We sell household appliances through three retail chains, which reopen our prices every spring. They want a robot vacuum cleaner that can also mop, for flats with hard floors and low rugs.

1. Volume is 50,000 a year. This is a middle-priced product: cost weighs heavily, but returns cost us more than a few screws.
2. It must pass under furniture, so no higher than 90 mm. It must turn on the spot between legs 420 mm apart; soft bristles may touch.
3. Mass no more than 3.2 kg.
4. It must sweep at least 10 mm beyond its own flanks, to reach the skirting board.
5. Suction 2,200 Pa. Three hours' running at the lowest setting.
6. It holds half a litre of dry dirt, up to 300 g, and is emptied without tools.
7. It drives at 0.3 m/s or more and crosses door sills 15 mm high.
8. It must not drive off a stair, must stop when lifted, and must notice a touch from ahead or either side at under 10 N.
9. Our mop module is already tooled and takes the place of the dirt container. Its back is an arc of 175 mm radius. It slides in from the rear, into a bay 220.6 mm wide at the front and 95.5 mm deep, on two rails 2 mm thick and 206.6 mm apart, their upper faces 23 mm above the floor. Its wings need belly recesses 8.5 mm deep. Its pump draws 0.2 A through two contacts at 6 mm pitch, 92 mm right of centre and 49 mm above the floor.
10. It charges at 24 V, 1 A on our present dock, whose two contacts are 84.6 mm apart, or from a 5.5 x 2.1 mm plug.
11. Owners clear hair from the brushes and change the battery with at most a small cross-head screwdriver.
12. We are a plastics moulder with a hand assembly line. Our tools may have slides, but no lifters or collapsing cores.

The designer's answer:

**Turning between chair legs**

The mop module's back fixes the rear of the body at 175 mm radius, so the robot is 350 mm wide. The front is still open. A square front reaches into corners, but its own corners would swing at 175 x √2 = 247 mm and need a 495 mm gap. I have 420, so the body is round. Two driven wheels and a front caster let it turn on the spot. When it stands, the axles lie 12 mm behind the centre, so the nose sweeps a circle of about 375 mm.

A laser turret would map rooms well, but it adds some 20 mm to an 80 mm body and breaks the 90 mm limit. I use a gyroscope and wheel encoders, with infrared sensors in the front.

Corners are left to two side brushes, 104 mm off centre and sweeping a radius of 90 mm. They clean a lane 388 mm wide, 19 mm past each flank. Each turns at 150 rpm, from a 6,000 rpm motor through 40:1.

**Wheels that drop, a roller that doesn't**

Each wheel hangs on an arm that carries its motor and all its gears, so they always stay in mesh. It swings about the motor's axis. The swing of 27.5 degrees on a 54.7 mm arm gives 25 mm of drop. A stiff spring could carry the robot, but the floor gap would then change with the load in the bin. I choose a soft spring: at 11 N on a 30.7 mm lever it gives 11 x 30.7 / 54.7 = 6 N at a tyre that carries about 9 N. The robot therefore settles on two ribs above each axle and stands at one height. That lets the main roller run in fixed bearings, its bristles 1 mm into the floor. The price is that the roller can't follow deep carpet.

For 0.3 m/s on a 65 mm tyre I need about 90 rpm. Two gear stages from 6,000 rpm would each be near 8.2:1, and a 98-tooth wheel at module 0.5 is 49 mm across, so its case would hang below the belly. Four spur stages give 61.7:1 and 97 rpm, or 0.33 m/s. At the current limit the wheel gets 0.35 N m, which is 28 N on the last gear's teeth. They are 4.5 mm wide at module 0.7, so root stress is about 28 / (4.5 x 0.7 x 0.3) = 30 MPa. Moist nylon yields at some 45 MPa and acetal higher, so the acetal gear and its nylon pinion bear short peaks. The steel axle runs in a sintered bush. Acetal and nylon gears alternate, so like never runs on like. The arm is glass-filled nylon, because it holds a warm motor and keeps the gear centres.

The roller's motor lies above and ahead of its chamber, 51 mm from the roller's axis. If the first gear's pinion drove the output directly over the remaining 35.4 mm, the output gear would need 104 teeth and be 62 mm across, and it would reach below the floor. An idler bridges the distance with a 32-tooth output gear. The ratio is 7.6:1, for 1,250 rpm from 9,500. A ball bearing carries the driven end.

Bristle strips and blades wind along the roller in T-slots. In rigid plastic, winding undercuts would need a tool we can't have. I mould hard TPU over an ABS spindle, so the slot lips strip off the steel.

**Air and dirt**

The mop module needs a rear bay anyway, so the dirt bin uses the same one. A top-loading bin would need a second opening. Air enters at the roller, passes a flap into the bin, then goes through mesh, foam and a pleated filter to the fan, and leaves by slots in the left wall. With the fan last, only filtered air reaches its wheel. A 52 mm wheel at 22,000 rpm has a tip speed of 60 m/s. Then 1.2 x 60² = 4,300 Pa, and 2,200 Pa needs half of that, which is reasonable for a bought blower. The side duct has 18.8 x 11.8 = 222 mm² inside, and the nine slots offer about 247 mm².

The bin is smoked polycarbonate, so its filling shows. Lip seals meet it, and suction presses them on. It has 0.9 mm of overtravel, so the hook can spring up behind the top shell's rim.

Three 3.2 Ah cells hold 35 Wh, or 2.3 hours at an estimated mean of 15 W. Four hold 14.4 x 3.2 = 46 Wh, or 3.07 hours. I take four, under a door in the belly.

**Touch, edges and wires**

Infrared sensors alone can miss dark, thin legs, so the whole front half is also a moving bumper. It floats on lugs of the chassis, goes back 3.8 mm and gives 1.9 mm sideways. One leaf spring centres it, and a microswitch at each shoulder tells the side that was struck. Five cliff sensors look down: one at the front, one at each flank and one behind each wheel. A switch on each wheel housing reports when its wheel drops.

The main board lies across the front third, with sockets round its edge, each on the side that its lead comes from. There is slack at the wheel motors and the bumper, and a loop that lets the top stand 120 mm off. The power switch cuts all drives; there is no separate stop button.

**Moulding and assembly**

At 50,000 a year nearly every shaped piece is injection moulded: ABS for the chassis, with 3 mm outer and 2.4 mm inner walls, and for most shells and ducts; acetal for the brush and roller gear cases, where shafts run in the plastic itself. Hooks and ledges that would call for lifters get sides leaning 3.5 degrees, so that cavity and core shut on each other. Charging pads and the leaf spring are stamped, axles turned, foam gaskets die-cut. Motors, blower, pack, bearings, sensors and screws are bought.

Wheel modules, brush drives and roller drive are built aside. The chassis takes cliff windows, caster and switches first, then the drives, blower, ducts and main board. The bumper drops on its lugs and a strip with ten screws closes it from below. The top shell closes with eight screws, also from below. Battery, roller, guard and side brushes come last, so the owner reaches them first. The guard unclips by two latches and the roller lifts out. Each side brush has one screw, the battery door two.

**Against the brief**

The model doesn't yet have the changes that I call for below: its filter still sits above the inlet, and it lacks the deep tyre lugs, the caster's sloping front and the 3.5 Ah cells.

- Height 80 mm, turning gap 375 mm: met.
- Mass 2.77 kg, as estimated: met.
- Sweep 19 mm past each flank: met.
- Suction: to be tested, with the bin's seals fitted.
- Three hours: to be tested. A new pack has only 2% in hand on paper, and an aged one will fall short. Before release it needs 3.5 Ah cells, for 14.4 x 3.5 / 15 = 3.36 hours; whether an aged pack must last three is still to be asked of the buyer.
- Dirt: about 17,000 mm² of plan by 55 mm depth, less some 0.25 litre for filter and latch, leaves over 0.6 litre. Missed on paper all the same, and to be tested: half a litre would stand above the inlet and reach the filter. Before release the filter must go beside the inlet instead of above it, so that both can rise clear of that level, which may still cost all of the 10 mm of height left. One above the other they won't fit: the dirt stands 500,000 / 17,000 = 29.4 mm deep and the inlet begins at 14.5 mm, so both would have to rise by at least 15 mm. The 300 g put 1.5 N on each rail, about 0.5 MPa at its root: met. Emptying needs no tools: met.
- Speed 0.33 m/s: met.
- Low rugs: to be tested, with the roller's current on pile under its 1 A limit.
- Sills of 15 mm: missed on paper, to be tested, and my chief doubt. The nose has a 45 degree ramp up to 18 mm above the floor. Lifting it takes about 12 N of push at a friction of 0.3, against 0.7 x 18.6 = 13 N of grip. The belly, 10 mm above the floor, then slides on the sill, but the caster hangs 10 mm below it and must climb the edge too, and the tyres meet that edge at 57 degrees, which takes a grip of tan 57° = 1.5, not 0.7. Before release the tyres need deep lugs that hook over the edge, at some cost in noise, and the caster a sloping front, both tried on a sill.
- Stairs: to be tested. In reverse, the sensors at the front and flanks would see an edge only after the wheels had gone over it, so each side has another behind its wheel, clear of the mop module's wings. It looks down 25 mm behind the axle. If the robot responds in 0.05 s and brakes at 2 m/s², it needs 16.5 + 27 = 44 mm to stop from 0.33 m/s. The controller therefore reverses at 0.1 m/s at most, which needs 5 + 2.5 = 7.5 mm. Ahead, the front sensor leads the caster's roller by only 36.5 mm, so 44 mm would take the caster over the edge. There the robot must brake at 3 m/s² or more, for 16.5 + 18 = 35 mm. The stopping distance is to be tested both ways.
- Lifting: at full drop each arm turns its switch's lever by 8.5 of 10.5 degrees. Not shown until the switch's operating point is checked against that.
- Touch: I estimate a few newtons from the nose to near the flanks. To be tested, above all with a push square on a flank, which may go unnoticed if the keys that centre the bumper bind. If they slide on their 45 degree faces, 1.9 mm sideways and 1.9 mm back give 1.9 x √2 = 2.7 mm at that shoulder's switch, as much as the 3.8 x cos 45° = 2.7 mm of a full push from ahead. If they bind, the strip that carries them must be acetal, not ABS.
- Mop module: bay (220.6 by 95.5 mm), rails (206.6 mm apart, 23 mm up), recesses (8.5 mm) and contacts (92 mm right, 49 mm up) are to its sizes: met. How it slides and latches is to be tested with a module.
- Dock and plug: pads 22 x 16 mm at 84.6 mm, and a side socket. Met.
- Hair and battery: met with one screwdriver.
- Tooling: slides only, met. Cost: not costed; parts, tools and assembly must be priced before tools are ordered.

design.py (build123d, millimetres) builds the pieces and their assembly, and ends with product, the parts list, where each made piece names the folder of its shop programs. Its other words: bodies: what moves as one, the first standing still; joins: how the copies of a body hold; joints: a tree, each at 0 in the pose drawn; stops: copies that meet at the end of a range; couples: gears, screws, belts and cables; followers: pushed along until they touch; springs: their two ends; cables: drawn only; order: each copy with the way it comes from, and how far; show: about six seconds of the product at work; bends: pressed aside as the other moves; limbs: a latch, tab or flap that bends as part of its piece; yearly: how many are made in a year; spec: the ratings, loads, sizes and flows of such a product; drives: what moves each axis; tools: tool points with their payload. Part 1 of 5:

FILE: design.py
"""Round robot vacuum, lying on its top: the top panel on z = 0, the belly upward, the front toward +y. Left and right are the robot's own: its left is +x."""

import functools
import math

from build123d import *


# Mouldings
SKIN, WALL = 3, 2.4  # outer and inner walls of chassis and top shell
THIN = 1.6  # gear cases and ducts
DRAFT, LAND = 0.6, 2.5  # seats that grip are straight for a land, and drafted beyond it
SHUT_OFF = 3.5  # the lean of edges at which the mould's halves slide shut on each other
SEAM = 0.3  # round doors, pads and guards
TIGHT, GLUE = 0.04, 0.06  # on the diameter: press fits, whose parts also lie between shoulders, and glued seats
SNUG = 0.09  # and press fits that hold by themselves in a moulding
BOSS_D, PILOT_D, CLEAR_D = 6.2, 2.4, 3.3  # for thread-forming screws 2.9
SMALL_BOSS_D, SMALL_PILOT_D, SMALL_CLEAR_D = 5, 1.8, 2.5  # for thread-forming screws 2.2
TINY_BOSS_D, TINY_PILOT_D = 4, 1.3  # for the microswitches' screws 1.6
PIN_D, PIN_SEAT, PIN_BORE = 2, 1.98, 2.15  # steel pins, their seats, and what turns on them
PIN_L, LONG_PIN_L = 14, 16  # their seats leave room for the 0.5 that ISO 2338 allows
BACKLASH = 0.18  # in modules
LEAD_IN = 0.3  # at the mouths of seats and bores
BARB, SNAP_PLAY = 0.45, 0.05  # what a snap catches by, and its play
GATE_FLAT = 0.4  # sinks a gate's stub
PEG_D, PEG_H, PEG_PLAY = 2, 2.5, 0.2  # pegs that locate what is screwed down

# Body
RADIUS = 175
BELLY_Z = 70
FLAT_R, FLAT_Y, BELLY_SLOPE = 134, 9, 15  # the belly is flat inside this circle, and falls away outside it
PARTING_Z = 57
NOSE_R, NOSE_Z = 160.5, 17.6  # the wall behind the bumper, and where it meets the top shell
RAMP_Y, RAMP_Z = -10, 62  # the nose meets a sill with a cone of 45 degrees about this centre, up to 18 above the floor
SEAM_Z = 6  # rear wall against top shell
SHOULDER = [(158, -6), (190, -25)]  # the body's step behind the bumper's ends
BAY = [(110.3, -79.5, 4), (111.3, -115.5), (140, -128.5), (140, -200)]  # half of the bin's bay
BAY_Y = BAY[0][1]
RAIL = [(103.3, -78.5), (112, -78.5), (112, -114.8), (103.3, -107.4)]  # the bin slides on it
RAIL_T = 2
MOP_RECESS = [(116.2, -53), (172, -53), (172, -125), (114, -125), (113, -77), (115.2, -73.6)]  # takes the wings of the mop module
MOP_RECESS_Z = 61.5
ARROW_X, ARROW_Y = 128.5, -65
WELLS = [(63.6, 128), (154.5, 10), (127, -96)]  # screws to the top shell, on both sides
INNER_WELLS = [(73.5, 37.5), (-71.2, 20.7)]  # and beside the rating label, clear of the blower and of the roller's drive
WELL_D, WELL_Z, WELL_CLEAR_D = 7, 20, 3.6
WELL_COLLAR, COLLAR_PLAY = 1.6, (0.4, 1.3)  # round the top shell's bosses: the front pair locates it, and the rear pair leaves room for shrinkage
RATING_LABEL = (-50, -1, 50, 44)
LABEL_T, LABEL_R = 0.2, 4
PAD_X, PAD_Y, PAD_L, PAD_W, PAD_T = 42.3, 123.6, 22, 16, 0.3  # charging pads
PAD_CORNER = 1.2
PAD_LEG_W, PAD_LEG_L, PAD_BARB, PAD_BEND_R = 5, 7, 0.5, 0.3
CLIFFS = [(156, 27), (151.5, 90), (156, 153), (159.5, -13.5), (159.5, 193.5)]  # radius and bearing of the cliff sensors; the last two lie behind the wheels
CLIFF_L, CLIFF_W, CLIFF_H, CLIFF_SUNK, CLIFF_BULGE = 22, 6.6, 9, 1.2, 3
CLIFF_RIM, CLIFF_FLANGE, CLIFF_HOOK_T, CLIFF_HOOK_W = 1.2, 0.5, 1.3, 3.6  # a hook at each end snaps over the window's rim
VENT_Y, VENT_PITCH, VENT_W, VENT_COUNT = -70, 4, 2.5, 9  # exhaust slots from the rearmost, as open as their duct
SEAT_X, SEAT_Y, SEAT_W, SEAT_WALL = -168.6, -37, 14, 2.3  # flat seat in the right wall
SWITCH_Z, JACK_Z = 38, 21  # power switch and charging socket
CONTACTS = (-92, 31)  # x and z of the contacts for the mop module's pump
RIB_T, RIB_Z, RIB_XS, RIB_YS = 1.6, 57.5, (15, 45, 75), (-4, 20, 42)  # ribs on the floor
TAPE_SENSOR, BIN_SENSOR = (-48, 108.5, 61), (-70, -65, 14)

# Top
TOP_NOSE_R, PANEL_R, PANEL_T = 168.6, 157.4, 2.4
TOP_Z = PANEL_T + SKIN
BUTTON_Y, BUTTON_D, BUTTON_GAP = 112, 20, 0.25
KEY_BOARD, KEY_BOARD_Z, KEY_SOCKET_Y, KEY_BOARD_SCREWS = (-34, -20, 34, 20), 11.2, -6, [(0, -15.5), (0, 15.5)]

# Bumper
BUMPER_Z0, BUMPER_Z1, BUMPER_RIM, BUMPER_WALL, BUMPER_TRAVEL = 1.5, 59.3, 2.5, 3.1, 3.8
BUMPER_END = [(163, -2.5), (181, -11.5)]
STRIP_R, STRIP_Z, STRIP_T, RIDGE_W, RIDGE_H = 165, 57.25, 2, 1.3, 1.8
STRIP_SCREW_R, STRIP_SCREWS = 169.5, [4.5 + 18.75 * k for k in range(5)]  # bearings, on both sides
# The bumper floats: lugs carry it and take its knocks, and the spring centres its two pointed keys in notches of the side lugs
LUG_Z, SHELF_Z = 54.5, 54.25
SIDE_LUG, SHOULDER_LUG, FRONT_LUG, NOSE_LUG = (15, 7, 170), (45, 3, 169.65), (70, 7, 168.2), (90, 7, 168.55)  # bearing, half width and reach
KEY_POINT, KEY_RADII, KEY_TAIL = (162.4, 42.4), (165.2, 169.8), 10.5
WINDOW_X, WINDOW_Y, WINDOW_Z0, WINDOW_Z1, WINDOW_T, WINDOW_SUNK = 145, 90, 13, 31, 1.5, 1.2
EYE_BOARD, EYE_BOARD_Y, RECEIVER, EYE_LEAD_Y = (-19, -13, 19, 9), 166, (11.5, -1.5), -6.8
EYE_SOCKETS = [7.5, 14.6, -14.6, -7.5, 0]  # x along its upper edge, for the obstacle sensors and the wall sensor
OBSTACLE_SENSORS, WALL_SENSOR, SENSOR_NOSE = (38, 73, 107, 142), 170, (10, 3.4)  # bearings; what enters the wall
SENSOR_LEDGE = 0.65  # what their barbs catch behind
BUMP_R, BUMP_BEARING, BUMP_SKEW, BUMP_Z = 162.9, 46.5, 4, 51  # a switch at each shoulder, its lever 0.9 off the bumper's wall
LEAF_T, LEAF_W, LEAF_ROOT, LEAF_ARM, LEAF_TIP = 0.3, 6, 22, 30, 3  # bumper spring
LEAF_R, LEAF_SPREAD, LEAF_CURL, LEAF_RISE = 1.2, 5, 40, 3
LEAF_Y, LEAF_Z, LEAF_SCREW = 160.2, 44, (17, 155)

# Battery and its door
DOOR = (-71, 57.5, 71, 99)
DOOR_EAR = (-33, 90, 33, 107)
DOOR_T, DOOR_SCREW = 2, (26, 102.5)
DOOR_TONGUE_X, DOOR_TONGUE_W = 44, 8
WARNING_LABEL = (-50, 58.7, 50, 97.7)
POCKET, POCKET_Z = (-67.5, 58.8, 67.5, 96.8), 47.5
CELL_D, PACK_L = 18.4, 134  # IEC 18650 cells, two in line with their strips and insulators
BATTERY_PAD, BATTERY_PAD_X = (-9, -15, 9, 15, 2), 54
TROUGH, TROUGH_Z, TROUGH_SLOT = (-40, 64, 40, 91), 38, (-33, 66.5, -21, 77.5)  # under the pack, for its lead and connector
CONNECTOR_Y, CONNECTOR_LUG = 72, (-7, 10.5, 1.5)

# Caster
CASTER_Y, CASTER_D, CASTER_WELL_D = 121.5, 42, 44.6
FAIRING, FAIRING_H = [(26, 112), (29, 124, 20), (20.5, 160)], 0.5  # half of the swell round the well
CASTER_TRAIL, CASTER_ROLLER_D, CASTER_ROLLER_W, CASTER_AXLE_Z = 6.5, 23, 22.6, 68.5
CASTER_WELL_Z, CASTER_FLOOR_Z, CASTER_SOCKET_Z = 48, 54, 37
CASTER_NECK, CASTER_NIB, CASTER_NOTCH_X = 1.9, 1.2, 15.2  # the pin clicks past short nibs beside the roller, in notches that are clear beyond them
STEM_D, STEM_L, STEM_HEAD_D, STEM_HEAD_H, STEM_GROOVE_D, STEM_GROOVE_W = 4, 20, 7, 1.4, 3.2, 0.65  # groove to DIN 6799

# Drive wheels. The arm's own frame: z outward along the motor from its face, x toward the axle
TYRE_X, TYRE_R, TYRE_W, TREAD_H, TREAD_COUNT = 117.5, 32.5, 16, 1.5, 26
RIM_R, BEAD_W, BEAD_H, TYRE_STRETCH = 29, 3, 0.9, 0.65  # the tyre is stretched over a bead on the rim
TYRE_KEYS, TYRE_KEY_W, TYRE_KEY_R = 6, 4, 29.15  # and keyed into notches of that bead
WHEEL_WELL = [(108.2, -44.5), (130.4, -44.5), (130.4, -27), (146.3, -27), (146.3, 38.5, 2), (126.6, 38.5, 2), (126.6, 30), (108.2, 30, 2)]
ARM_X, PIVOT_Y, PIVOT_Z, ARM_DROP, ARM_SWING = 127, 42.5, 47, 27.8, 27.5  # pivot
WHEEL_STAGES = [(0.5, 12, 36), (0.5, 12, 36), (0.6, 12, 32), (0.7, 14, 36)]  # module, pinion, wheel
WHEEL_LEVELS = [(2.4, 5), (5.4, 8), (8.4, 11.4), (11.8, 16.3)]
WHEEL_SHIFT, PIN_FLOOR, THIRD_PIN_Z = 0.3, 1, 2.2  # two pins stand on their floors; the third is pressed to height, and passes the cover
ARM_FLOOR, ARM_SPLIT, ARM_W = 2, 9, 18.4
ARM_NOSE_R, ARM_HALF, ARM_BARREL_R = 14.3, 12.2, 15.5
ARM_SCREWS = [(-9.6, 0), (34, 14.6)]
SLEEVE_L, PIVOT_D, PIVOT_L, PIVOT_EYE_R, PIVOT_EYE_T = 21.5, 5, 10, 6, 4
LUG_R, LUG_W, LUG_T, FIN_R, FIN_T, FIN_Z = 30.5, 7, 3, 26, 2.4, 0.5  # spring lug and switch fin
AXLE_D, AXLE_FLAT, AXLE_END, AXLE_SHOULDER = 6, 2.2, -12.5, -1.5
AXLE_SEAT_D, AXLE_SEAT_FLAT, AXLE_SEAT, AXLE_TIP_D, AXLE_TIP = 5, 1.6, (8.6, 16.2), 3, 18.2
GATE_PAD = (0, 5)  # on the axle gear's hub, outside the collar
BUSH_Z, BUSH_L, COLLAR_D, COLLAR_Z = 1.2, 6, 7.6, 7.4  # the collar traps the bush, and the bush the axle
AXLE_PLAY, AXLE_TAP, AXLE_DRILL = 0.04, 7.5, 10  # M3
HOOD = [(107.7, -47), (137.2, -47), (137.2, -29), (146.8, -29), (146.8, 50), (139.8, 57.6), (107.7, 57.6)]  # inside of the wheel housing
HOOD_T, HOOD_Z, DRUM_R, DRUM_X = 2, 26.5, 34.3, 126.8
HOOD_SCREWS, HOOD_PEGS = [(118, -52.5), (152.3, -19), (120, 63)], [(110.5, -50.8), (127.5, 61.4)]
STOP_RIB_PITCH, STOP_RIB_T = 8, 2.4  # the robot stands on them
DROP_SWITCH, DROP_PRESS = (115.5, 35.1), 8.5
HOOK_Y, HOOK_Z, SPRING_D, SPRING_WIRE, SPRING_COILS, SPRING_FREE = -41, 21.3, 7.5, 0.7, 34, 29.5  # no initial tension: 5.2 to 6.8 N at a tyre that carries 9.3
HOOK_T, FORK_X, FORK_YS, FORK_Z = 3.4, 143.8, (-12, 6), 14.3  # forks hold the wires clear of the spring

# Side brushes. The drive's own frame: z into the robot from the case's underside, x toward the motor
BRUSH_X, BRUSH_Y, BRUSH_R = 104, 92, 90
BRUSH_TURN = {1: 123, -1: 51}
DISH_R, DISH_FLAT_R, DISH_Z = 29.5, 15.5, 64.8
HUB_R, HUB_Z0, HUB_Z1, HUB_SEAT_Z = 14.2, 65.8, 74, 71
BRUSH_ARM_R, BRUSH_ARM_W, TUFT_Z, TUFT_RISE, TUFT_SPREAD = 27.5, 6.2, 74.5, 14, 16
TUFT_ROOT, TUFT_NECK = (2.5, 5), (4, 1.8)  # diameter and depth; width and thickness
STUB_AF, STUB_D, STUB_L, FELT_D, FELT_BORE = 4.8, 7, 4, 16, 7.2
SIDE_Z, SIDE_BEARING, SIDE_H, SIDE_COVER_T = 62, 135, 10.6, 2
SIDE_STAGES, SIDE_SHIFT = [(0.5, 9, 60), (0.5, 10, 60)], 0.45
SIDE_LEVELS, SIDE_PIN_Z, SIDE_PIN_L = [(5.8, 8.4), (2, 5.4)], 0.4, 10
SIDE_CASE_R, SIDE_MOTOR_R, SIDE_EARS, SIDE_SCREW = 17.4, 12.8, [(-21.2, 0), (36, -16.3)], (12, -19.6)

# Main roller. The drive's own frame: z outward from its cover, x forward, y into the robot
ROLLER_X, ROLLER_Y, ROLLER_Z = -1.5, -40, 61.5
ROLLER_R, BLADE_R, ROLLER_L, ROLLER_TWIST, ROLLER_TURN = 19.3, 15.6, 155, -110, 55
CORE_R, FLANGE_D, ROWS, ROW_BEARING = 10, 24, 3, -40  # each row is a strip of bristles with a blade behind it
FLUTES, FLUTE_R, FLUTE_DEPTH = (43, 77), 6, 0.9  # bearings from a row
SPINDLE_D, SPINDLE_FLAT, SPINDLE_BORE, BORE_FLAT, PLUG_L = 12.4, 5.4, 9, 3.7, 7
SLOT_FLOOR, SLOT_ROOF, SLOT_W, SLOT_MOUTH, SLOT_PLAY = 7.2, 8.4, 5.6, 4, 0.1  # T-slot that a strip and a blade slide into
BLADE_T, BLADE_TIP = 1.3, 0.9
BRISTLE_T, BRISTLE_FAN, BRISTLE_BUNCHES, BRISTLE_PART = 0.8, (-0.2, 1.8, 3.8), 20, 1.35  # layers, where their tips stand across the row, bunches from wire to wire, and their parting at a wire
CHAMBER_R, CHAMBER_X0, CHAMBER_X1, SADDLE_X, NECK_SEAT_R = 20.5, -82.5, 91, 83.3, 3.7
BULGE_R, BULGE_X = 15, -106.4
GUARD, GUARD_Z0, GUARD_Z1, GUARD_FRONT_Z = (-88, -76.5, 93, -13.5), 66, 75, 72
MOUTH_W, MOUTH_Y0, MOUTH_Y1 = 160, -59.2, -21.5
WIRE_PITCH, WIRE_D, WIRE_Z, WIRE_ARCH, WIRE_LUG_W, WIRE_LUG_Y = 53, 1.2, 78, 22, 3.4, -22.9
WIRE_BEND, WIRE_Y0, WIRE_Y1, WIRE_LEG = 1.5, -65, -16.5, 5.4  # a leg in the ramp, and a tail between lug and chassis
GUARD_SCREW_PITCH, GUARD_SCREW_Y, LATCH_PITCH, LATCH_W = 45, -68.5, 93, 26
GUARD_TONGUE_PITCH, GUARD_TONGUE_W, CATCH_Z, LATCH_BEND_Z = 120, 8, 68, 59.8  # tongues in front, latches behind
LIP_Z, LIP_EDGE_Z = 72, 80  # the rubber lip lies between the first and the guard
CHEEK_W, CHEEK_YS, PIP_PITCH = 1.9, (-51, -30), 18
HEX_AF, HEX_L, IDLE_CAP_D, IDLE_CAP_AF, IDLE_SHOULDER = 4.8, 4.4, 12, 10, 1
DRIVE_X, DRIVE_ANGLE, DRIVE_COVER_T, DRIVE_W = -91, 50, 1.8, 12.8
ROLLER_MODULE, ROLLER_TEETH, ROLLER_SHIFT = 0.6, (12, 40, 14, 36, 32), 0.3  # pinion, wheel and its pinion, idler, output
ROLLER_LEVELS = [(2.2, 5.6), (6, 10.8)]
MOTOR_PAD_T = 2.5  # under the heads of the motor's screws, which may enter 3 at most
DRIVE_PIN_Z, DRIVE_PIN_FLOOR = -1.2, -1.7  # the pins stand in the case, and blind seats in the cover keep them there
DRIVE_NOSE_R, DRIVE_R, DRIVE_EARS = 12.3, 14.6, [(-5.3, 17.5), (41.9, 22.2)]
DRIVE_FEET_X, DRIVE_PEG_X, DRIVE_FEET = -81.5, -86.5, [(-47, 30.5), (13.5, 44)]  # y and z of their seats

# Air path
FAN_X, FAN_Y, FAN_R, FAN_Z0, FAN_Z1, FAN_EYE_D = 34, 17, 31, 23.5, 38.5, 30
FAN_EAR_R, FAN_EARS, MOUNT_Z = 37, (45, 165, 255), 42.5
MOUNT_BORE, MOUNT_HOLE, MOUNT_D, MOUNT_H, MOUNT_SQUEEZE = 5, 8, 11, 6.5, 0.5  # the screws seat on spigots inside the grommets
BOOT_L, BOOT_T, BOOT_STRETCH = 12, 2.2, 0.5
SNOUT_BEARING, SNOUT_L, EXHAUST_W, EXHAUST_X, EXHAUST_Y = -45, 42, 22, 92.5, -63
FLARE_X, FLARE_ANGLE = 136, 30
EXHAUST_EARS = [(76, -19.5), (135, -79.5)]
PORT_X, PORT_Z0, PORT_Z1, DUCT_Z, DUCT_NOSE_R = 52, 10, 19.3, 21.3, 20
DUCT_EARS = [(59.5, -45), (-38.5, -34.5)]
INLET_X, INLET_Z0, INLET_Z1 = 73, 43.5, 53.5
SEAL_FOOT, SEAL_LIP, SEAL_H, SEAL_SEAT = (2, 0.9), (1.1, 2.3), 3.3, 1.7  # lip seals of 40 Shore A; the bin bends both by 0.5, with 5 N
GASKET_W, FAN_GASKET_T, WELL_GASKET_T = 4, 3.2, 1.6  # all foam gaskets are soft open-cell polyurethane, 4 kPa at 25%, and are squeezed by 25 to 30%

# Bin
BIN_GAP, BIN_SHOULDER_GAP, BIN_FRONT_GAP, BIN_WALL = 0.6, 0.9, 1.1, 2  # the shoulders leave the hook its overtravel
BIN_Z, LID_Z, BIN_TOP_Z, LID_RIM_Z = 10, 8, 6.4, 6.2
BIN_RIM_Z, LID_GASKET_T, COVER_GASKET_T, COVER_REBATE, NARROW_GASKET_W = 11.1, 1.5, 1, 0.75, 3
RUNNER_X, RUNNER_Y, RUNNER_GAP = 104, -132, 0.2  # under the top shell, they keep the bin level on its rails
HINGE_X, HINGE_Y, HINGE_Z, HINGE_R, HINGE_L, KNUCKLE_L, LID_SWING = 92, -77.3, 9.6, 2.5, LONG_PIN_L, 9, 98
KNUCKLE_BORE, GROOVED_D = 2.02, 2.1  # the lid's eyes, and the ridges of the grooved pins that bite in them
KNUCKLE_TAIL, KNUCKLE_GUSSET = 6.5, 32  # the tail of each eye is the lid's stop, and a gusset leads its load into the lid
CLASP_Y, CLASP_W, CLASP_Z, BARB_H, BARB_Z, CLASP_GAP, CLASP_BEND = -148, 12, 30, 0.9, 14, 0.2, 5  # the lid's clasp, a sprung U that a thumb pushes back
COVER_TAB_X = 32
FILTER_WELL, FILTER_Z = (-58, -137.8, 58, -83.2), 38.5
MESH_T, FOAM_T, HEPA_T, FILTER_INSET, HEPA_INSET = 0.4, 5, 11, 2.2, 3
SEAL_W, SEAL_T = 5, 1.5  # foam tape round the HEPA filter
FLAP, FLAP_T = (-INLET_X - 1, FILTER_Z + 0.8, INLET_X + 1, INLET_Z1 + 2, 1.5), 0.5
COVER_SNAP, COVER_SNAP_L, SNAP_W = (64.5, -110.5, LID_Z), 8.5, 8
BIN_MAGNET = (-70, -87)
LATCH_Y, LATCH_POCKET_Z, LATCH_CLIP_PITCH = -163, 56, 5.6
LATCH_RADII, LATCH_SPREAD, LATCH_CORNER = (149.3, 172.2), 10, 3.5  # the pocket is a sector of a ring, so many degrees to either side
LATCH_WALL_X, LATCH_WALL_Y, LATCH_WALL_T = 19.4, -151, 2.2  # inside of the low wall in it
LATCH_WELL_X, LATCH_WELL_Y = 21.5, -152  # the release's well
RELEASE_W, RELEASE_CORNER, RELEASE_Z0, RELEASE_Z1, RELEASE_TRAVEL = 34.6, 4.2, 13, 40, 3.6
RELEASE_FACE, RELEASE_FADE = (10.6, 35.3), 4.5  # its face is flush with the bin between these heights, and falls away to a skirt behind the opening's edge
FINGER_DISH, FINGER_DEPTH = (-15.2, 12.8, 15.2, 29.6, 4), 2
RELEASE_RIM = 1.1  # the bin's wall in front of the skirt
HOOK_BACK_Y, HOOK_FRONT_Y = -171.95, -166.3  # the release's hook, behind the top shell's rim
RELEASE_SEAT_Z, RELEASE_SPRING = 51, (10, 0.7, 9, 44)  # spring: diameter, wire, coils, free length

# Main board
BOARD_X, BOARD_Y0, BOARD_Y1, BOARD_NOTCH = 88, 50, 138, (55, 119)
BOARD_Z, BOARD_T, SMALL_BOARD_T = 20.6, 1.6, 1.2
BOARD_SCREWS = [(-68, 68), (68, 68), (-62, 92), (62, 92), (0, 133)]
SOCKETS = {  # x and y of each socket's mouth, and the bearing that it faces
    **{name: (x, BOARD_Y0, 270) for name, x in (("left wheel", 79.5), ("right wheel", -79.5), ("battery", -58), ("roller", -44), ("bin", -33), ("pump", -23), ("fan", -11), ("key", 5))},
    **{name: (x, BOARD_Y1, 90) for name, x in (("pads", 44), ("left bump", 27.5), ("eye", 13), ("front cliff", -12), ("right bump", -27.5), ("tape", -44))},
    **{f"{hand} {name}": (s * BOARD_X, y, 90 - 90 * s) for hand, s in (("left", 1), ("right", -1)) for name, y in (("drop", 65), ("cliff", 98), ("brush", 110))},
    "switch": (-BOARD_X, 75, 180), "jack": (-BOARD_X, 85.5, 180),
}

# Bought units
WHEEL_MOTOR = dict(d=24.4, length=30.8, shaft=2, knurl=2.06, reach=6, boss=(6.4, 1.6), screw=2, pitch=17)  # size 370
SIDE_MOTOR = dict(d=24.4, length=18.5, shaft=2, knurl=2.02, reach=7, boss=(6, 1.2), screw=2, pitch=17)  # size 310
ROLLER_MOTOR = dict(d=27.7, length=37.8, shaft=2.3, knurl=2.4, reach=7, boss=(10, 1.8), screw=2.5, pitch=16)  # size 385
WHEEL_PINION_BORE, SIDE_PINION_BORE, ROLLER_PINION_BORE = 1.98, 2, 2.38  # moulded, reamed 2, reamed 3/32 inch
SWITCH_L, SWITCH_T, SWITCH_PITCH, SWITCH_HINGE, SWITCH_LEVER, SWITCH_LIFT = 12.8, 5.8, 6.5, (-5.4, 5.3), 10.8, 12.5
SWITCH_HOLE, SWITCH_THROW = 2, 10.5
ROCKER_CUT, ROCKER_THROW, JACK_CUT, KEY_TRAVEL = (8.5, 13.5), 20, 9, 0.25
CONTACT_BLOCK, CONTACT_FLANGE = (12, 6), (1, 0.8)  # the flange's width and thickness

# Worked out from the above
SIDES = (1, -1)
WHEEL_STATIONS = [sum(m * (a + b) / 2 for m, a, b in WHEEL_STAGES[:k]) for k in range(5)]
ARM_L = WHEEL_STATIONS[-1]
CLIFF_CATCH = 1 - CLIFF_H - CLIFF_RIM - SNAP_PLAY
SIDE_STATIONS = [sum(m * (a + b) / 2 for m, a, b in SIDE_STAGES[k:]) for k in range(3)]  # motor, middle gear, output
ROLLER_STATIONS = [ROLLER_MODULE / 2 * sum(teeth) for teeth in ((*ROLLER_TEETH, ROLLER_TEETH[3]), (*ROLLER_TEETH[2:], ROLLER_TEETH[3]), ROLLER_TEETH[3:], ())]  # motor, first gear, idler, output
CORE_X = ROLLER_X - ROLLER_L / 2
RAMP_FACE = [(MOUTH_Y0 + 1.6, LIP_Z - 1.6), (GUARD[1] + 1.2, INLET_Z1 + 1.7)]  # (y, z) of the slope that the dirt rides up
WIRE_LEVELS = (LIP_Z - WIRE_D / 2, GUARD_Z0 + WIRE_D / 2 + 0.1)  # under the lip, and on the chassis
LEAF_TAB, LEAF_FOOT = LEAF_Y - LEAF_R - LEAF_SCREW[1], LEAF_ROOT - 2
STEM_GROOVE = CASTER_SOCKET_Z - 0.15 - CASTER_FLOOR_Z
LUG_X = ARM_X + ARM_SPLIT - LUG_T / 2
PIVOT_X = HOOD[3][0] + HOOD_T  # the outer end of the arm's pin
SPIGOT_Z = MOUNT_Z - MOUNT_H + MOUNT_SQUEEZE
EYE_Z = (WINDOW_Z0 + WINDOW_Z1) / 2
SUB, KEEP = Mode.SUBTRACT, Mode.INTERSECT


# ---------------------------------------------------------------- sketches and features


def polar(r, angle, centre=(0, 0)):
    return centre[0] + r * math.cos(math.radians(angle)), centre[1] + r * math.sin(math.radians(angle))


def flipped(points, side=-1):
    """Points with x mirrored for the other side."""
    return [(side * p[0], *p[1:]) for p in points]


def both(points):
    return [*points, *flipped(points)]


def outline(points):
    """A sketch through points (x, y) or (x, y, corner radius)."""
    area = sum(a[0] * b[1] - b[0] * a[1] for a, b in zip(points, [*points[1:], points[0]]))
    face = Face(Wire.make_polygon([p[:2] for p in (points if area > 0 else points[::-1])]))
    for x, y, r in (p for p in points if len(p) > 2 and p[2]):
        face = face.fillet_2d(r, [face.vertices().sort_by_distance((x, y, 0))[0]])
    return face


def symmetric(half):
    return outline([*half, *flipped(half)[::-1]])


def rect(x0, y0, x1, y1, r=0):
    return outline([(x0, y0, r), (x1, y0, r), (x1, y1, r), (x0, y1, r)])


def disc(r, at=(0, 0)):
    return Face(Wire.make_circle(r, Plane((*at, 0), x_dir=(0, -1, 0), z_dir=(0, 0, 1))))


def slot(a, b, r):
    """A sketch with round ends about a and b."""
    with BuildSketch() as sketch:
        with Locations(((a[0] + b[0]) / 2, (a[1] + b[1]) / 2)):
            SlotCenterToCenter(math.dist(a, b), 2 * r, rotation=math.degrees(math.atan2(b[1] - a[1], b[0] - a[0])))
    return sketch.face()


def joined(*faces, less=(), within=None):
    """Sketches united, trimmed to another, and with others taken out."""
    with BuildSketch() as sketch:
        add(faces)
        if within:
            add(within, mode=KEEP)
        if less:
            add(less, mode=SUB)
    return sketch.faces().sort_by(SortBy.AREA)[-1]


def grown(face, by):
    return joined(Face(face.outer_wire().offset_2d(by)))


def band(face, width):
    """The rim of a sketch, so wide."""
    return joined(face, less=[grown(face, -width)])


def prism(face, z0, z1, draft=DRAFT):
    """The sketch at z0, extruded to z1. It narrows on the way by the draft, and widens by a negative one."""
    way = 1 if z1 > z0 else -1
    solid = Solid.extrude(face.moved(Pos(0, 0, z0)), (0, 0, z1 - z0))
    if not draft:
        return solid
    return solid.draft([f for f in solid.faces() if abs(f.normal_at().Z) < 0.5], Plane((0, 0, z0), z_dir=(0, 0, way)), draft)


def waisted(face, z, z0, z1, draft=DRAFT):
    """The sketch at z, extruded both ways from there."""
    return prism(face, z, z0, draft).fuse(prism(face, z, z1, draft))


def landed(face, z0, z1, draft=DRAFT):
    """The sketch at z0, straight for a land and then drafted."""
    z = z0 + math.copysign(LAND, z1 - z0)
    return prism(face, z0, z, 0).fuse(prism(face, z, z1, draft))


def post(d, z0, z1, draft=DRAFT, at=(0, 0)):
    """A round boss or hole of diameter d at z0."""
    plane, height = Plane((*at, z0), x_dir=(0, -1, 0), z_dir=(0, 0, z1 - z0)), abs(z1 - z0)
    return Solid.make_cone(d / 2, d / 2 - height * math.tan(math.radians(draft)), height, plane) if draft else Solid.make_cylinder(d / 2, height, plane)


def bore(d, z0, z1, at=(0, 0)):
    return post(d, z0, z1, 0, at)


def block(x0, y0, z0, x1, y1, z1):
    return prism(rect(x0, y0, x1, y1), z0, z1, 0)


def turned(profile, at=(0, 0)):
    """A profile of (r, z) or (r, z, corner radius), revolved about a vertical."""
    return Solid.revolve(outline(profile).moved(Location(Plane((*at, 0), x_dir=(0, -1, 0), z_dir=(-1, 0, 0)))), 360, Axis((*at, 0), (0, 0, 1)))


def seat(d, mouth, floor, at=(0, 0)):
    """A bore with a lead-in at its mouth."""
    r, step = d / 2, math.copysign(LEAD_IN, floor - mouth)
    return turned([(0, mouth), (r + LEAD_IN, mouth), (r, mouth + step), (r, floor), (0, floor)], at)


def side_seat(d, mouth, floor, at, out):
    """A bore along x through (y, z), and the slide that forms it, so far out."""
    return seat(d, mouth - 0.1, floor).fuse(bore(d + 2 * LEAD_IN, mouth - 0.1, mouth + out)).moved(frame((0, *at), (0, 1, 0), (1, 0, 0)))


def peg(z, at):
    """It stands on z and points into the robot."""
    r, tip = PEG_D / 2, z - PEG_H
    return turned([(0, z + 0.5), (r, z + 0.5), (r, tip + 0.4), (r - 0.4, tip), (0, tip)], at)


def along_x(face, x0, x1):
    """A sketch of (y, z), extruded from x0 to x1."""
    return prism(face, x0, x1, 0).moved(Location(Plane.YZ))


def along_y(face, y0, y1, draft=0):
    """A sketch of (x, z), extruded from y0 to y1."""
    return prism(face, -y0, -y1, draft).moved(Location(Plane.XZ))


def common(solid, *others):
    with BuildPart() as part:
        add(solid)
        for other in others:
            add(other, mode=KEEP)
    return part.part


def coved(hollow, radius, way=1):
    """The hollow of a tub, rounded where its floor meets its walls. The floor lies at +z, or at -z for way = -1."""
    upright = [face for face in hollow.faces() if abs(face.normal_at().Z) < 0.1]
    floor = {edge for face in hollow.faces() if way * face.normal_at().Z > 0.1 for edge in face.edges()}
    return hollow.fillet(radius, [edge for face in upright for edge in face.edges() if edge in floor])


def mirrored(solids):
    """Features of the left side, with their twins on the right."""
    return [*solids, *(s.mirror(Plane.YZ) for s in solids)]


def lean(height):
    """What the draft amounts to over a height."""
    return height * math.tan(math.radians(DRAFT))


def belly_z(x, y):
    return BELLY_Z - max(math.hypot(x, y - FLAT_Y) - FLAT_R, 0) * math.tan(math.radians(BELLY_SLOPE))


def belly(depth=0.0):
    """All that lies deeper than this under the belly's surface."""
    return turned([(0, -5), (230, -5), (230, belly_z(230, FLAT_Y) - depth), (FLAT_R, BELLY_Z - depth), (0, BELLY_Z - depth)], (0, FLAT_Y))


def nose_ramp(depth=0.0):
    """What the ramp takes off the nose, and so much more."""
    r, z = NOSE_R - RAMP_Y, RAMP_Z - depth * math.sqrt(2)
    return common(turned([(r - 14, z + 14), (r + 6, z - 6), (r + 6, z + 14)], (0, RAMP_Y)), block(-170, 100, 0, 170, 200, 90))


def teeth(module, count, shift=0.0, turn=0.0):
    """The outline of a 20 degree involute spur gear, a tooth pointing along x, then turned."""
    pitch, pressure = module * count / 2, math.radians(20)
    base, root, tip = pitch * math.cos(pressure), pitch - module * (1.25 - shift), pitch + module * (0.95 + shift)
    involute = lambda a: math.tan(a) - a
    half = lambda r: math.degrees((math.pi / 2 + 2 * shift * math.tan(pressure) - BACKLASH / 2) / count + involute(pressure) - involute(math.acos(min(base / r, 1))))
    foot = base if base > root + 0.1 * module else root
    edges = []
    for k in range(count):
        at = lambda r, way, step=0: polar(r, turn + 360 * (k + step) / count + way * half(r))
        edges += [Edge.make_three_point_arc(*(at(r, way) for r in (foot, (foot + tip) / 2, tip))) for way in (-1, 1)]
        edges += [Edge.make_line(at(tip, -1), at(tip, 1)), Edge.make_line(at(root, 1), at(root, -1, 1))]
        if foot > root:
            edges += [Edge.make_line(at(root, way), at(foot, way)) for way in (-1, 1)]
    return Face(Wire(edges))


def toothing(module, count, shift, z0, z1, tooth=None, gap=None):
    """Teeth from z0 to z1, with a tooth or a gap at the bearing given."""
    return prism(teeth(module, count, shift, tooth if gap is None else gap + 180 / count), z0, z1, 0)


def flatted(d, flat):
    """A round with one flat, so far from its centre toward +y."""
    return joined(disc(d / 2), within=rect(-d, -d, d, flat))


def hexagon(across):
    return outline([polar(across / math.sqrt(3), 60 * k) for k in range(6)])


def frame(origin, x, z):
    return Location(Plane(origin, x_dir=x, z_dir=z))


def arm_frame(side):
    along = polar(1, 180 - ARM_DROP)
    return frame((side * ARM_X, PIVOT_Y, PIVOT_Z), (0, *along), (side, 0, 0))


def side_frame(side):
    x, y = polar(1, SIDE_BEARING)
    return frame((side * BRUSH_X, BRUSH_Y, SIDE_Z), (side * x, y, 0), (0, 0, -1))


def cliff_frame(r, bearing):
    return Pos(*polar(r, bearing), belly_z(*polar(r, bearing)) - CLIFF_SUNK) * Rot(0, 0, bearing - 90)


def bump_frame(side):
    x, y = polar(BUMP_R, BUMP_BEARING)
    return Pos(side * x, y, BUMP_Z - SWITCH_T / 2) * Rot(0, 0, side * (BUMP_BEARING + BUMP_SKEW - 90)) * Rot(0, 90 - 90 * side, 0) * Pos(0, 0, -SWITCH_T / 2)


def sensor_frame(bearing):
    """On the inside of the bumper's wall, z outward and x toward the top."""
    return Rot(0, 0, bearing) * Pos(RADIUS - BUMPER_WALL + lean(SHELF_Z - EYE_Z) - 0.05, 0, EYE_Z) * Rot(0, 90 - DRAFT, 0)


def wall_frame(z):
    """On the flat seat in the right wall, z outward and x upright."""
    return frame((SEAT_X, SEAT_Y, z), (0, 0, 1), (-1, 0, 0))


def bulkhead_y(z):
    return BAY_Y + lean(PARTING_Z - z)


def on_wall(y):
    """On a drafted wall across the robot, which cuts z = 0 at y."""
    return Pos(0, y, 0) * Rot(90 + DRAFT, 0, 0)


def spot(place, *point):
    """A point of a piece, in the frame that the piece is placed in."""
    return list((place * Pos(*point)).position)


DRIVE_FRAME = frame((DRIVE_X, ROLLER_Y, ROLLER_Z), (0, 1, 0), (-1, 0, 0))
ROLLER_FRAME = frame((CORE_X, ROLLER_Y, ROLLER_Z), (0, 0, 1), (1, 0, 0)) * Rot(0, 0, ROLLER_TURN)
WIRE_XS = [ROLLER_X + s * WIRE_PITCH / 2 for s in SIDES]
LATCH_XS = [ROLLER_X + s * LATCH_PITCH / 2 for s in SIDES]
TONGUE_XS = [ROLLER_X + s * GUARD_TONGUE_PITCH / 2 for s in SIDES]
CONNECTOR_SCREW = (CONNECTOR_LUG[0], CONNECTOR_Y + CONNECTOR_LUG[1])
SEAL_FRAME = on_wall(bulkhead_y(0) + SEAL_SEAT)
SHELL_SCREWS = [*both(WELLS), *INNER_WELLS]
GUARD_SCREWS = [(ROLLER_X + (k - 1.5) * GUARD_SCREW_PITCH, GUARD_SCREW_Y) for k in range(4)]
BUMPER_SCREWS = both([polar(STRIP_SCREW_R, bearing) for bearing in STRIP_SCREWS])
FAN_MOUNTS = [polar(FAN_EAR_R, bearing, (FAN_X, FAN_Y)) for bearing in FAN_EARS]
SNOUT_END = polar(SNOUT_L, SNOUT_BEARING, polar(FAN_R - EXHAUST_W / 2, SNOUT_BEARING + 90, (FAN_X, FAN_Y)))


# ---------------------------------------------------------------- chassis and top


def rear_half(radius):
    return joined(disc(radius), within=symmetric([*SHOULDER, (SHOULDER[1][0], -200)]))


@functools.cache
def chassis_plan():
    bulges = [symmetric([(19, NOSE_R - 4), (13, NOSE_R + CLIFF_BULGE - 0.5)]).moved(Rot(0, 0, bearing - 90)) for _, bearing in CLIFFS[:3:2]]
    return joined(disc(NOSE_R), rear_half(RADIUS), *bulges, less=[symmetric(BAY)])


def door_plan():
    return joined(rect(*DOOR, 2.5), rect(*DOOR_EAR, 2))


def dish(depth=0.0):
    return turned([(0, DISH_Z - depth), (DISH_FLAT_R + 4, DISH_Z - depth, 14), (DISH_R + 2, BELLY_Z + 1 - depth), (DISH_R + 2, BELLY_Z + 3), (0, BELLY_Z + 3)], (BRUSH_X, BRUSH_Y))


def chamber(more=0.0):
    """The roller's chamber with its throat to the bin."""
    r, rear = CHAMBER_R + more, BAY_Y + WALL - more / 2
    section = outline([(ROLLER_Y + r + lean(30), ROLLER_Z + 10), (ROLLER_Y + r - lean(10), ROLLER_Z - r, r), (rear - 5, ROLLER_Z - r), (rear - 5, ROLLER_Z + 10)])
    return common(along_x(section, CHAMBER_X0 - 5, CHAMBER_X1 + 5), prism(rect(CHAMBER_X0 - more, rear, CHAMBER_X1 + more, 0), BELLY_Z + 1, 30))


def bulge(less=0.0):
    """The housing over the nose of the roller's drive."""
    r, end = BULGE_R - less, BULGE_X + less
    barrel = turned([(0, end - 0.3), (r, end - 0.3, 2.6 - less), (r, GUARD[0] + 2), (0, GUARD[0] + 2)]).moved(frame((0, ROLLER_Y, ROLLER_Z), (0, 1, 0), (1, 0, 0)))
    return common(barrel, prism(rect(end, -60, GUARD[0] + 1 - (less and WALL + 1 + SEAM), -20), BELLY_Z - WALL + (-1 if less else 1), 80))


def sleeve_saddle():
    """Seat of the sleeve round the wheel's motor, half in the chassis and half in the wheel housing."""
    return along_x(disc(ARM_NOSE_R - 0.3, (PIVOT_Y, PIVOT_Z)), HOOD[0][0] - HOOD_T - 1, HOOD[0][0] + 1)


def key_wedge(nose):
    """The right angle in which a key of the bumper strip and its notch meet."""
    x, y = KEY_POINT
    return outline([(x, y, nose), (x - 14, y - 14), (x + 14, y - 14)])


def bumper_lug(bearing, half, reach):
    return rect(NOSE_R - 1.5, -half, reach, half, 1).moved(Rot(0, 0, bearing))


def cliff_plan(more=0.0):
    half = (CLIFF_L - CLIFF_W) / 2
    return slot((-half, 0), (half, 0), CLIFF_W / 2 + more)


def cliff_hook_sides():
    """They lean from the barb to the root, as the steel under the barb does"""
    plan = rect(CLIFF_L / 2 - 1.2, -CLIFF_HOOK_W / 2, CLIFF_L, CLIFF_HOOK_W / 2)
    return prism(plan, CLIFF_CATCH, 2, -SHUT_OFF), prism(plan, CLIFF_CATCH, CLIFF_CATCH - 2)


def cliff_pocket():
    """Two side walls carry the window's flanges, and a hook stands free at each end"""
    half, r, catch = (CLIFF_L - CLIFF_W) / 2, CLIFF_W / 2, CLIFF_CATCH
    stem, tip = cliff_hook_sides()
    hook = turned([(r, 2), (r + CLIFF_HOOK_T + 0.2, 2), (r + CLIFF_HOOK_T, catch - 1.6), (r + 0.2, catch - 1.6), (r - BARB, catch - 0.4), (r - BARB, catch), (r, catch)], (half, 0))
    with BuildPart() as pocket:
        add([prism(cliff_plan(2.3), 4, -2.6), common(prism(cliff_plan(2.3), 4, 1 - CLIFF_H), prism(rect(-half, -9, half, 9), 4, -CLIFF_H))])
        add([landed(cliff_plan(), 1 - CLIFF_H, 6), block(-2.5, -9, -CLIFF_H, 2.5, 0, 1.2 - CLIFF_H + GATE_FLAT)], mode=SUB)  # with room for the window's gate
        add(mirrored([common(hook, stem.fuse(tip))]))
    return pocket.part


def chassis_bosses():
    """(x, y, top, floor of the pilot hole) of each boss for a screw 2.9, and of each for a screw 2.2."""
    roof, floor = ROLLER_Z - CHAMBER_R - WALL, BELLY_Z - WALL
    large = both([(x, y, PIVOT_Z, min(belly_z(x, y), MOP_RECESS_Z if y < -50 else BELLY_Z) - WALL) for x, y in HOOD_SCREWS])
    large += both([(*spot(side_frame(1), x, y, SIDE_H - 2), DISH_Z - WALL + 1) for x, y in SIDE_EARS])
    large += [(x, y, BOARD_Z, POCKET_Z - WALL - 1) for x, y in BOARD_SCREWS]
    large += [(x, y, MOUNT_Z, floor - 0.5 if y > 0 else 53) for x, y in FAN_MOUNTS]
    large += [(x, y, DUCT_Z, roof - 0.5) for x, y in DUCT_EARS]
    large += [(x, y, FAN_Z1, end) for (x, y), end in zip(EXHAUST_EARS, (52.5, MOP_RECESS_Z - WALL - 0.5))]
    large += [(DRIVE_FEET_X, y, z, end) for (y, z), end in zip(DRIVE_FEET, (roof + 0.5, floor - 0.5))]
    small = both([(*LEAF_SCREW, LEAF_Z, 63)])
    return large, [*small, (*TAPE_SENSOR, floor + 0.4), (*BIN_SENSOR, BIN_SENSOR[2] + 8)]


def bulkhead_windows(out):
    """Dirt inlet with its seal's seat, catches of the guard and seat of the mop contacts; a slide forms them from the bay"""
    (x, z), (w, h) = CONTACTS, CONTACT_BLOCK
    windows = [rect(-INLET_X, INLET_Z0, INLET_X, INLET_Z1, 2), *(rect(at - 6, 64.2, at + 6, CATCH_Z) for at in LATCH_XS), rect(x - w / 2, z - h / 2, x + w / 2, z + h / 2)]
    inlet, *catches, contacts = (along_y(window, BAY_Y + SKIN + 0.8, BAY_Y - out) for window in windows)
    flange = along_y(grown(windows[-1], CONTACT_FLANGE[0] + SEAM), bulkhead_y(z) + CONTACT_FLANGE[1], BAY_Y - out)
    recess = along_y(grown(seal_window(INLET_X, INLET_Z0, INLET_Z1), SEAL_FOOT[0] + 0.8), BAY_Y + SKIN, BAY_Y - out)
    return [inlet.fuse(common(recess, block(-100, 0, 0, 100, 80, out + 5).moved(SEAL_FRAME))), *catches, contacts.fuse(flange)]


def vent_slots(out):
    """Exhaust slots in the left rear wall"""
    return [along_x(slot((y, FAN_Z0 + 3), (y, FAN_Z1 - 3), VENT_W / 2), math.sqrt((RADIUS - 4) ** 2 - y * y), RADIUS + out) for y in (VENT_Y + k * VENT_PITCH for k in range(VENT_COUNT))]


def wall_seats(out):
    """The flat seat with its cut-outs for the power switch and the charging socket; a slide forms it"""
    w, h = ROCKER_CUT
    flat = prism(rect(JACK_Z - 10, -SEAT_W / 2, SWITCH_Z + 11, SEAT_W / 2, 2), 0, out + 3, -1).moved(wall_frame(0))
    return [flat.fuse(prism(rect(-h / 2, -w / 2, h / 2, w / 2), -2.5, 1, 0).moved(wall_frame(SWITCH_Z)), bore(JACK_CUT, -2.5, 1).moved(wall_frame(JACK_Z)))]

def make_chassis():
    plan, root = chassis_plan(), BELLY_Z - 0.5
    large, small = chassis_bosses()
    collars = {at: play for well, play in zip(WELLS[::2], COLLAR_PLAY) for at in both([well])}
    switch = bump_frame(1) * Pos(0, 0, SWITCH_T)
    guard_seat = rect(GUARD[0] - SEAM, BAY_Y + WALL + 0.1, GUARD[2] + SEAM, GUARD[3] + SEAM, 2)
    caster = (0, CASTER_Y)
    with BuildPart() as inside:  # all that stands on the floor
        add([chamber(WALL), prism(joined(grown(guard_seat, WALL), within=rect(-100, BAY_Y + 1, 100, 0)), root, GUARD_Z0 - WALL)])
        add([prism(grown(rect(*POCKET, 1.5), WALL), root, POCKET_Z - WALL), prism(grown(door_plan(), WALL + SEAM), root, BELLY_Z - DOOR_T - WALL)])
        add([prism(grown(rect(*TROUGH, 1.5), WALL), POCKET_Z - 1, TROUGH_Z - WALL), post(SMALL_BOSS_D, TROUGH_Z - 1, TROUGH_Z - 7, at=CONNECTOR_SCREW)])
        add([post(CASTER_WELL_D + 2 * WALL, root, CASTER_WELL_Z - WALL, at=caster), post(STEM_D + 2 * WALL, CASTER_WELL_Z, CASTER_SOCKET_Z, at=caster)])
        coaming = prism(band(grown(outline(HOOD), HOOD_T), HOOD_T), PIVOT_Z, root, -DRAFT)
        web = prism(rect(HOOD[3][0] + 1, WELLS[1][1] - 3, WELLS[1][0], WELLS[1][1] + 3), root, PIVOT_Z + 1)
        ties = [prism(rect(0, -BOSS_D / 2, 4.4, BOSS_D / 2).moved(Pos(*at) * Rot(0, 0, way)), PIVOT_Z, root, -DRAFT) for at, way in zip(HOOD_SCREWS, (90, 180, 270))]
        ties += [prism(slot(at, (at[0], at[1] - math.copysign(1.2, at[1])), 1.6), PIVOT_Z, root, -DRAFT) for at in HOOD_PEGS]
        add(mirrored([coaming, web, *ties, dish(WALL), prism(grown(outline(MOP_RECESS), 2), root, MOP_RECESS_Z - WALL)]))
        add([post(WELL_D + 4.4, root, WELL_Z - WALL - WELL_COLLAR * (at in collars), at=at) for at in SHELL_SCREWS])
        add([cliff_pocket().moved(cliff_frame(*at)) for at in CLIFFS])
        add([post(BOSS_D, top, root, -DRAFT, (x, y)) for x, y, top, _ in large] + [post(SMALL_BOSS_D, top, root, -DRAFT, (x, y)) for x, y, top, _ in small])
        front = ROLLER_Y + CHAMBER_R + 1.5
        ribs = [rect(x - RIB_T / 2, front, x + RIB_T / 2, POCKET[1] - 1) for x in RIB_XS] + [rect(-RIB_XS[0], y - RIB_T / 2, RIB_XS[-1], y + RIB_T / 2) for y in RIB_YS]
        add(mirrored([prism(rib, RIB_Z, root, -DRAFT) for rib in ribs]))
        cross = joined(rect(-MOUNT_D / 2 + 0.5, -RIB_T / 2, MOUNT_D / 2 - 0.5, RIB_T / 2), rect(-RIB_T / 2, 0.5 - MOUNT_D / 2, RIB_T / 2, MOUNT_D / 2 - 0.5))
        add([solid for at in FAN_MOUNTS for solid in (prism(cross.moved(Pos(*at)), MOUNT_Z, root, -DRAFT), post(MOUNT_BORE, MOUNT_Z, SPIGOT_Z, at=at))])
        add([prism(slot((DRIVE_PEG_X, y), (DRIVE_FEET_X - 2.6, y), 1.4), z, root, -DRAFT) for y, z in DRIVE_FEET] + [peg(z, (DRIVE_PEG_X, y)) for y, z in DRIVE_FEET] + [peg(PIVOT_Z, at) for at in both(HOOD_PEGS)])
        x, y, z = TAPE_SENSOR
        add([prism(rect(x - 13, y + s * 5.1 - 0.8, x - 9, y + s * 5.1 + 0.8), z - 1.6, root, -DRAFT) for s in SIDES])
        add(mirrored([post(10, root, 59.5, at=DOOR_SCREW)]))
        add(prism(rect(-RADIUS, SEAT_Y - SEAT_W, SEAT_X + SEAT_WALL + lean(root - SWITCH_Z - 8), SEAT_Y + SEAT_W / 2 + 2.4), root, SEAM_Z))
        add(belly(WALL / 2), mode=KEEP)
        add(nose_ramp(WALL / 2), mode=SUB)
        add(prism(grown(plan, -0.9), 0, BELLY_Z, 0), mode=KEEP)
    with BuildPart() as chassis:
        add([prism(plan, PARTING_Z, BELLY_Z + 1), prism(plan, PARTING_Z, SEAM_Z)])
        add(belly(), mode=KEEP)
        add(common(prism(symmetric(FAIRING), 65, BELLY_Z + 1, 30), belly(-FAIRING_H), bore(2 * NOSE_R - 4, 0, 80)))
        add([coved(common(prism(grown(plan, -SKIN - lean(BELLY_Z - PARTING_Z)), BELLY_Z, 0, -DRAFT), belly(SKIN)), SKIN / 2) - nose_ramp(SKIN), nose_ramp()], mode=SUB)
        # The wall is lower behind the bumper, and open for its spring, its switches, the fan's duct and the bin's hinges and sensor
        add([prism(rect(-200, SHOULDER[0][1] + 1, 200, 200), NOSE_Z, 0, -DRAFT), prism(rect(-LEAF_ROOT - 15, 150, LEAF_ROOT + 15, 180), LEAF_Z, 0, -DRAFT)], mode=SUB)
        add(mirrored([prism(rect(-SWITCH_L / 2, -8, SWITCH_L / 2, 0), -0.5, -BUMP_Z, -DRAFT).moved(switch), prism(rect(HINGE_X - HINGE_L / 2 - 0.8, BAY_Y - 2, HINGE_X + HINGE_L / 2 + 0.8, BAY_Y + 4.5), HINGE_Z + 6.5, 0, -DRAFT)]), mode=SUB)
        add(prism(rect(-PORT_X - 2.2, BAY_Y - 2, PORT_X + 2.2, BAY_Y + 4.5), DUCT_Z, 0, -DRAFT), mode=SUB)
        add(prism(rect(BIN_SENSOR[0] - 4.4, BAY_Y - 2, BIN_SENSOR[0] + 4.4, BAY_Y + 4.5), BIN_SENSOR[2] + SEAM, 0, -DRAFT), mode=SUB)
        add(inside.part)
        # Rails for the bin, lugs for the bumper with the posts of its switches, and the housing of the roller's coupling
        notched = joined(bumper_lug(*SIDE_LUG), less=[key_wedge(0.8)])
        notched = notched.fillet_2d(0.3, [notched.vertices().sort_by(Axis.X)[-1]])
        lugs = [prism(lug, PARTING_Z, LUG_Z, 0) for lug in (notched, bumper_lug(*SHOULDER_LUG), bumper_lug(*FRONT_LUG))]
        posts = [prism(slot((s * SWITCH_PITCH / 2, 0), (s * SWITCH_PITCH / 2, -2.4), r), 0, PARTING_Z - BUMP_Z, -DRAFT).moved(switch) for s, r in ((1, TINY_BOSS_D / 2), (-1, 1.4))]
        posts += [bore(SWITCH_HOLE - 0.1, 0, -3, (-SWITCH_PITCH / 2, 0)).moved(switch)]
        add([*mirrored([prism(outline(RAIL), PARTING_Z, PARTING_Z + RAIL_T, 0), *lugs, *posts]), prism(bumper_lug(*NOSE_LUG), PARTING_Z, LUG_Z, 0), bulge()])
        add(bulge(WALL - 0.3), mode=SUB)
        # Hollows of the belly
        add([chamber(), prism(guard_seat, GUARD_Z0, 80, -DRAFT)], mode=SUB)
        add([prism(rect(*POCKET, 1.5), BELLY_Z - DOOR_T + 0.5, POCKET_Z), prism(grown(door_plan(), SEAM), BELLY_Z - DOOR_T, BELLY_Z + 1, 0), post(CASTER_WELL_D, BELLY_Z + 1, CASTER_WELL_Z, at=caster)], mode=SUB)
        add(mirrored([dish(), prism(outline(MOP_RECESS), MOP_RECESS_Z, BELLY_Z + 1, -DRAFT), prism(outline(WHEEL_WELL), BELLY_Z + 1, 58, 0)]), mode=SUB)
        add([*(post(WELL_D, BELLY_Z, WELL_Z, at=at) for at in SHELL_SCREWS), prism(grown(rect(*RATING_LABEL, LABEL_R), SEAM), BELLY_Z - LABEL_T - 0.1, BELLY_Z + 1, 0)], mode=SUB)
        pad = rect(PAD_X - PAD_L / 2 - 0.8, PAD_Y - PAD_W / 2 - SEAM, PAD_X + PAD_L / 2 + 0.8, PAD_Y + PAD_W / 2 + SEAM, 1.5)
        slits = [block(PAD_X + s * (PAD_L / 2 - 0.3), PAD_Y - PAD_LEG_W / 2 - 0.1, 60, PAD_X + s * (PAD_L / 2 + 0.75), PAD_Y + PAD_LEG_W / 2 + 0.1, BELLY_Z) for s in SIDES]
        add(mirrored([prism(pad, BELLY_Z - PAD_T, BELLY_Z + 1, 0), *slits, bore(7.8, BELLY_Z - 3.2, BELLY_Z + 1, DOOR_SCREW), post(SMALL_PILOT_D, BELLY_Z - 3.2, 60.8, at=DOOR_SCREW)]), mode=SUB)
        add([landed(cliff_plan(), 1 - CLIFF_H, 6).moved(cliff_frame(*at)) for at in CLIFFS], mode=SUB)
        arrow = symmetric([(0.8, 12.5), (0.8, 4), (2.6, 4), (0.3, 0)]).moved(Pos(ARROW_X, ARROW_Y))
        saddle = prism(rect(SADDLE_X, BAY_Y + 1.5, SADDLE_X + 2.4, ROLLER_Y + CHAMBER_R + 1), ROLLER_Z - CHAMBER_R - 1, GUARD_Z0 - 0.5)
        add([*mirrored([prism(arrow, MOP_RECESS_Z - 0.5, MOP_RECESS_Z + 2.8, 0)]), common(saddle, chamber(1))])
        # Seats of the roller's two ends, and room for the tongues of door and guard and for the battery's lead
        notch = lambda r: slot((ROLLER_Y, ROLLER_Z), (ROLLER_Y, ROLLER_Z + 5), r)
        add([along_x(joined(disc(IDLE_CAP_D / 2 + 0.1, (ROLLER_Y, ROLLER_Z)), rect(-50, ROLLER_Z, -30, GUARD_Z0), within=symmetric([(IDLE_CAP_AF / 2 + 0.1, 50), (IDLE_CAP_AF / 2 + 0.3, 67)]).moved(Pos(ROLLER_Y, 0))), SADDLE_X - 1, SADDLE_X + 4),
             along_x(notch(NECK_SEAT_R), CHAMBER_X0 - WALL - 0.5, CHAMBER_X0 + 1), prism(rect(DRIVE_X - 0.5, ROLLER_Y - 5, CHAMBER_X0 - WALL - 0.1, ROLLER_Y + 5), GUARD_Z0, 55, -DRAFT)], mode=SUB)
        add(mirrored([prism(rect(DOOR_TONGUE_X - DOOR_TONGUE_W / 2 - 0.5, DOOR[1] - 2.6, DOOR_TONGUE_X + DOOR_TONGUE_W / 2 + 0.5, POCKET[1] + 1), BELLY_Z - DOOR_T + 0.1, 40, -DRAFT)]), mode=SUB)
        add(mirrored([sleeve_saddle(), along_x(disc(PIVOT_EYE_R + 0.1, (PIVOT_Y, PIVOT_Z)), HOOD[3][0] - 1, PIVOT_X + 0.3)]), mode=SUB)
        add([prism(rect(x - GUARD_TONGUE_W / 2 - 0.5, GUARD[3] - 0.3, x + GUARD_TONGUE_W / 2 + 0.5, GUARD[3] + 3), CATCH_Z, 58, -DRAFT) for x in TONGUE_XS], mode=SUB)
        add([prism(rect(*TROUGH, 1.5), POCKET_Z + 1, TROUGH_Z), prism(rect(*TROUGH_SLOT, 2), TROUGH_Z + 1, TROUGH_Z - 4), post(SMALL_PILOT_D, TROUGH_Z, TROUGH_Z - 5.8, at=CONNECTOR_SCREW)], mode=SUB)
        # Holes
        add(mirrored([post(TINY_PILOT_D, 0, 5, at=(SWITCH_PITCH / 2, 0)).moved(switch)]), mode=SUB)
        add([*(seat(3.1, SPIGOT_Z, MOUNT_Z, at) for at in FAN_MOUNTS), *(seat(BOSS_D + 0.5 + play, WELL_Z - WALL - WELL_COLLAR, WELL_Z - WALL, at) for at, play in collars.items())], mode=SUB)
        add([post(d, top, end, at=(x, y)) for d, bosses in ((PILOT_D, large), (SMALL_PILOT_D, small)) for x, y, top, end in bosses], mode=SUB)
        add([*(bore(WELL_CLEAR_D, WELL_Z - 4, WELL_Z + 1, at) for at in SHELL_SCREWS), waisted(disc(STEM_D / 2 + 0.05, caster), (CASTER_SOCKET_Z + CASTER_WELL_Z) / 2, 30, 50, -DRAFT), *(bore(STUB_D + 3.6, 58, BELLY_Z, at) for at in both([(BRUSH_X, BRUSH_Y)]))], mode=SUB)
        add([*bulkhead_windows(1), *vent_slots(1), *wall_seats(1)], mode=SUB)
    return chassis.part
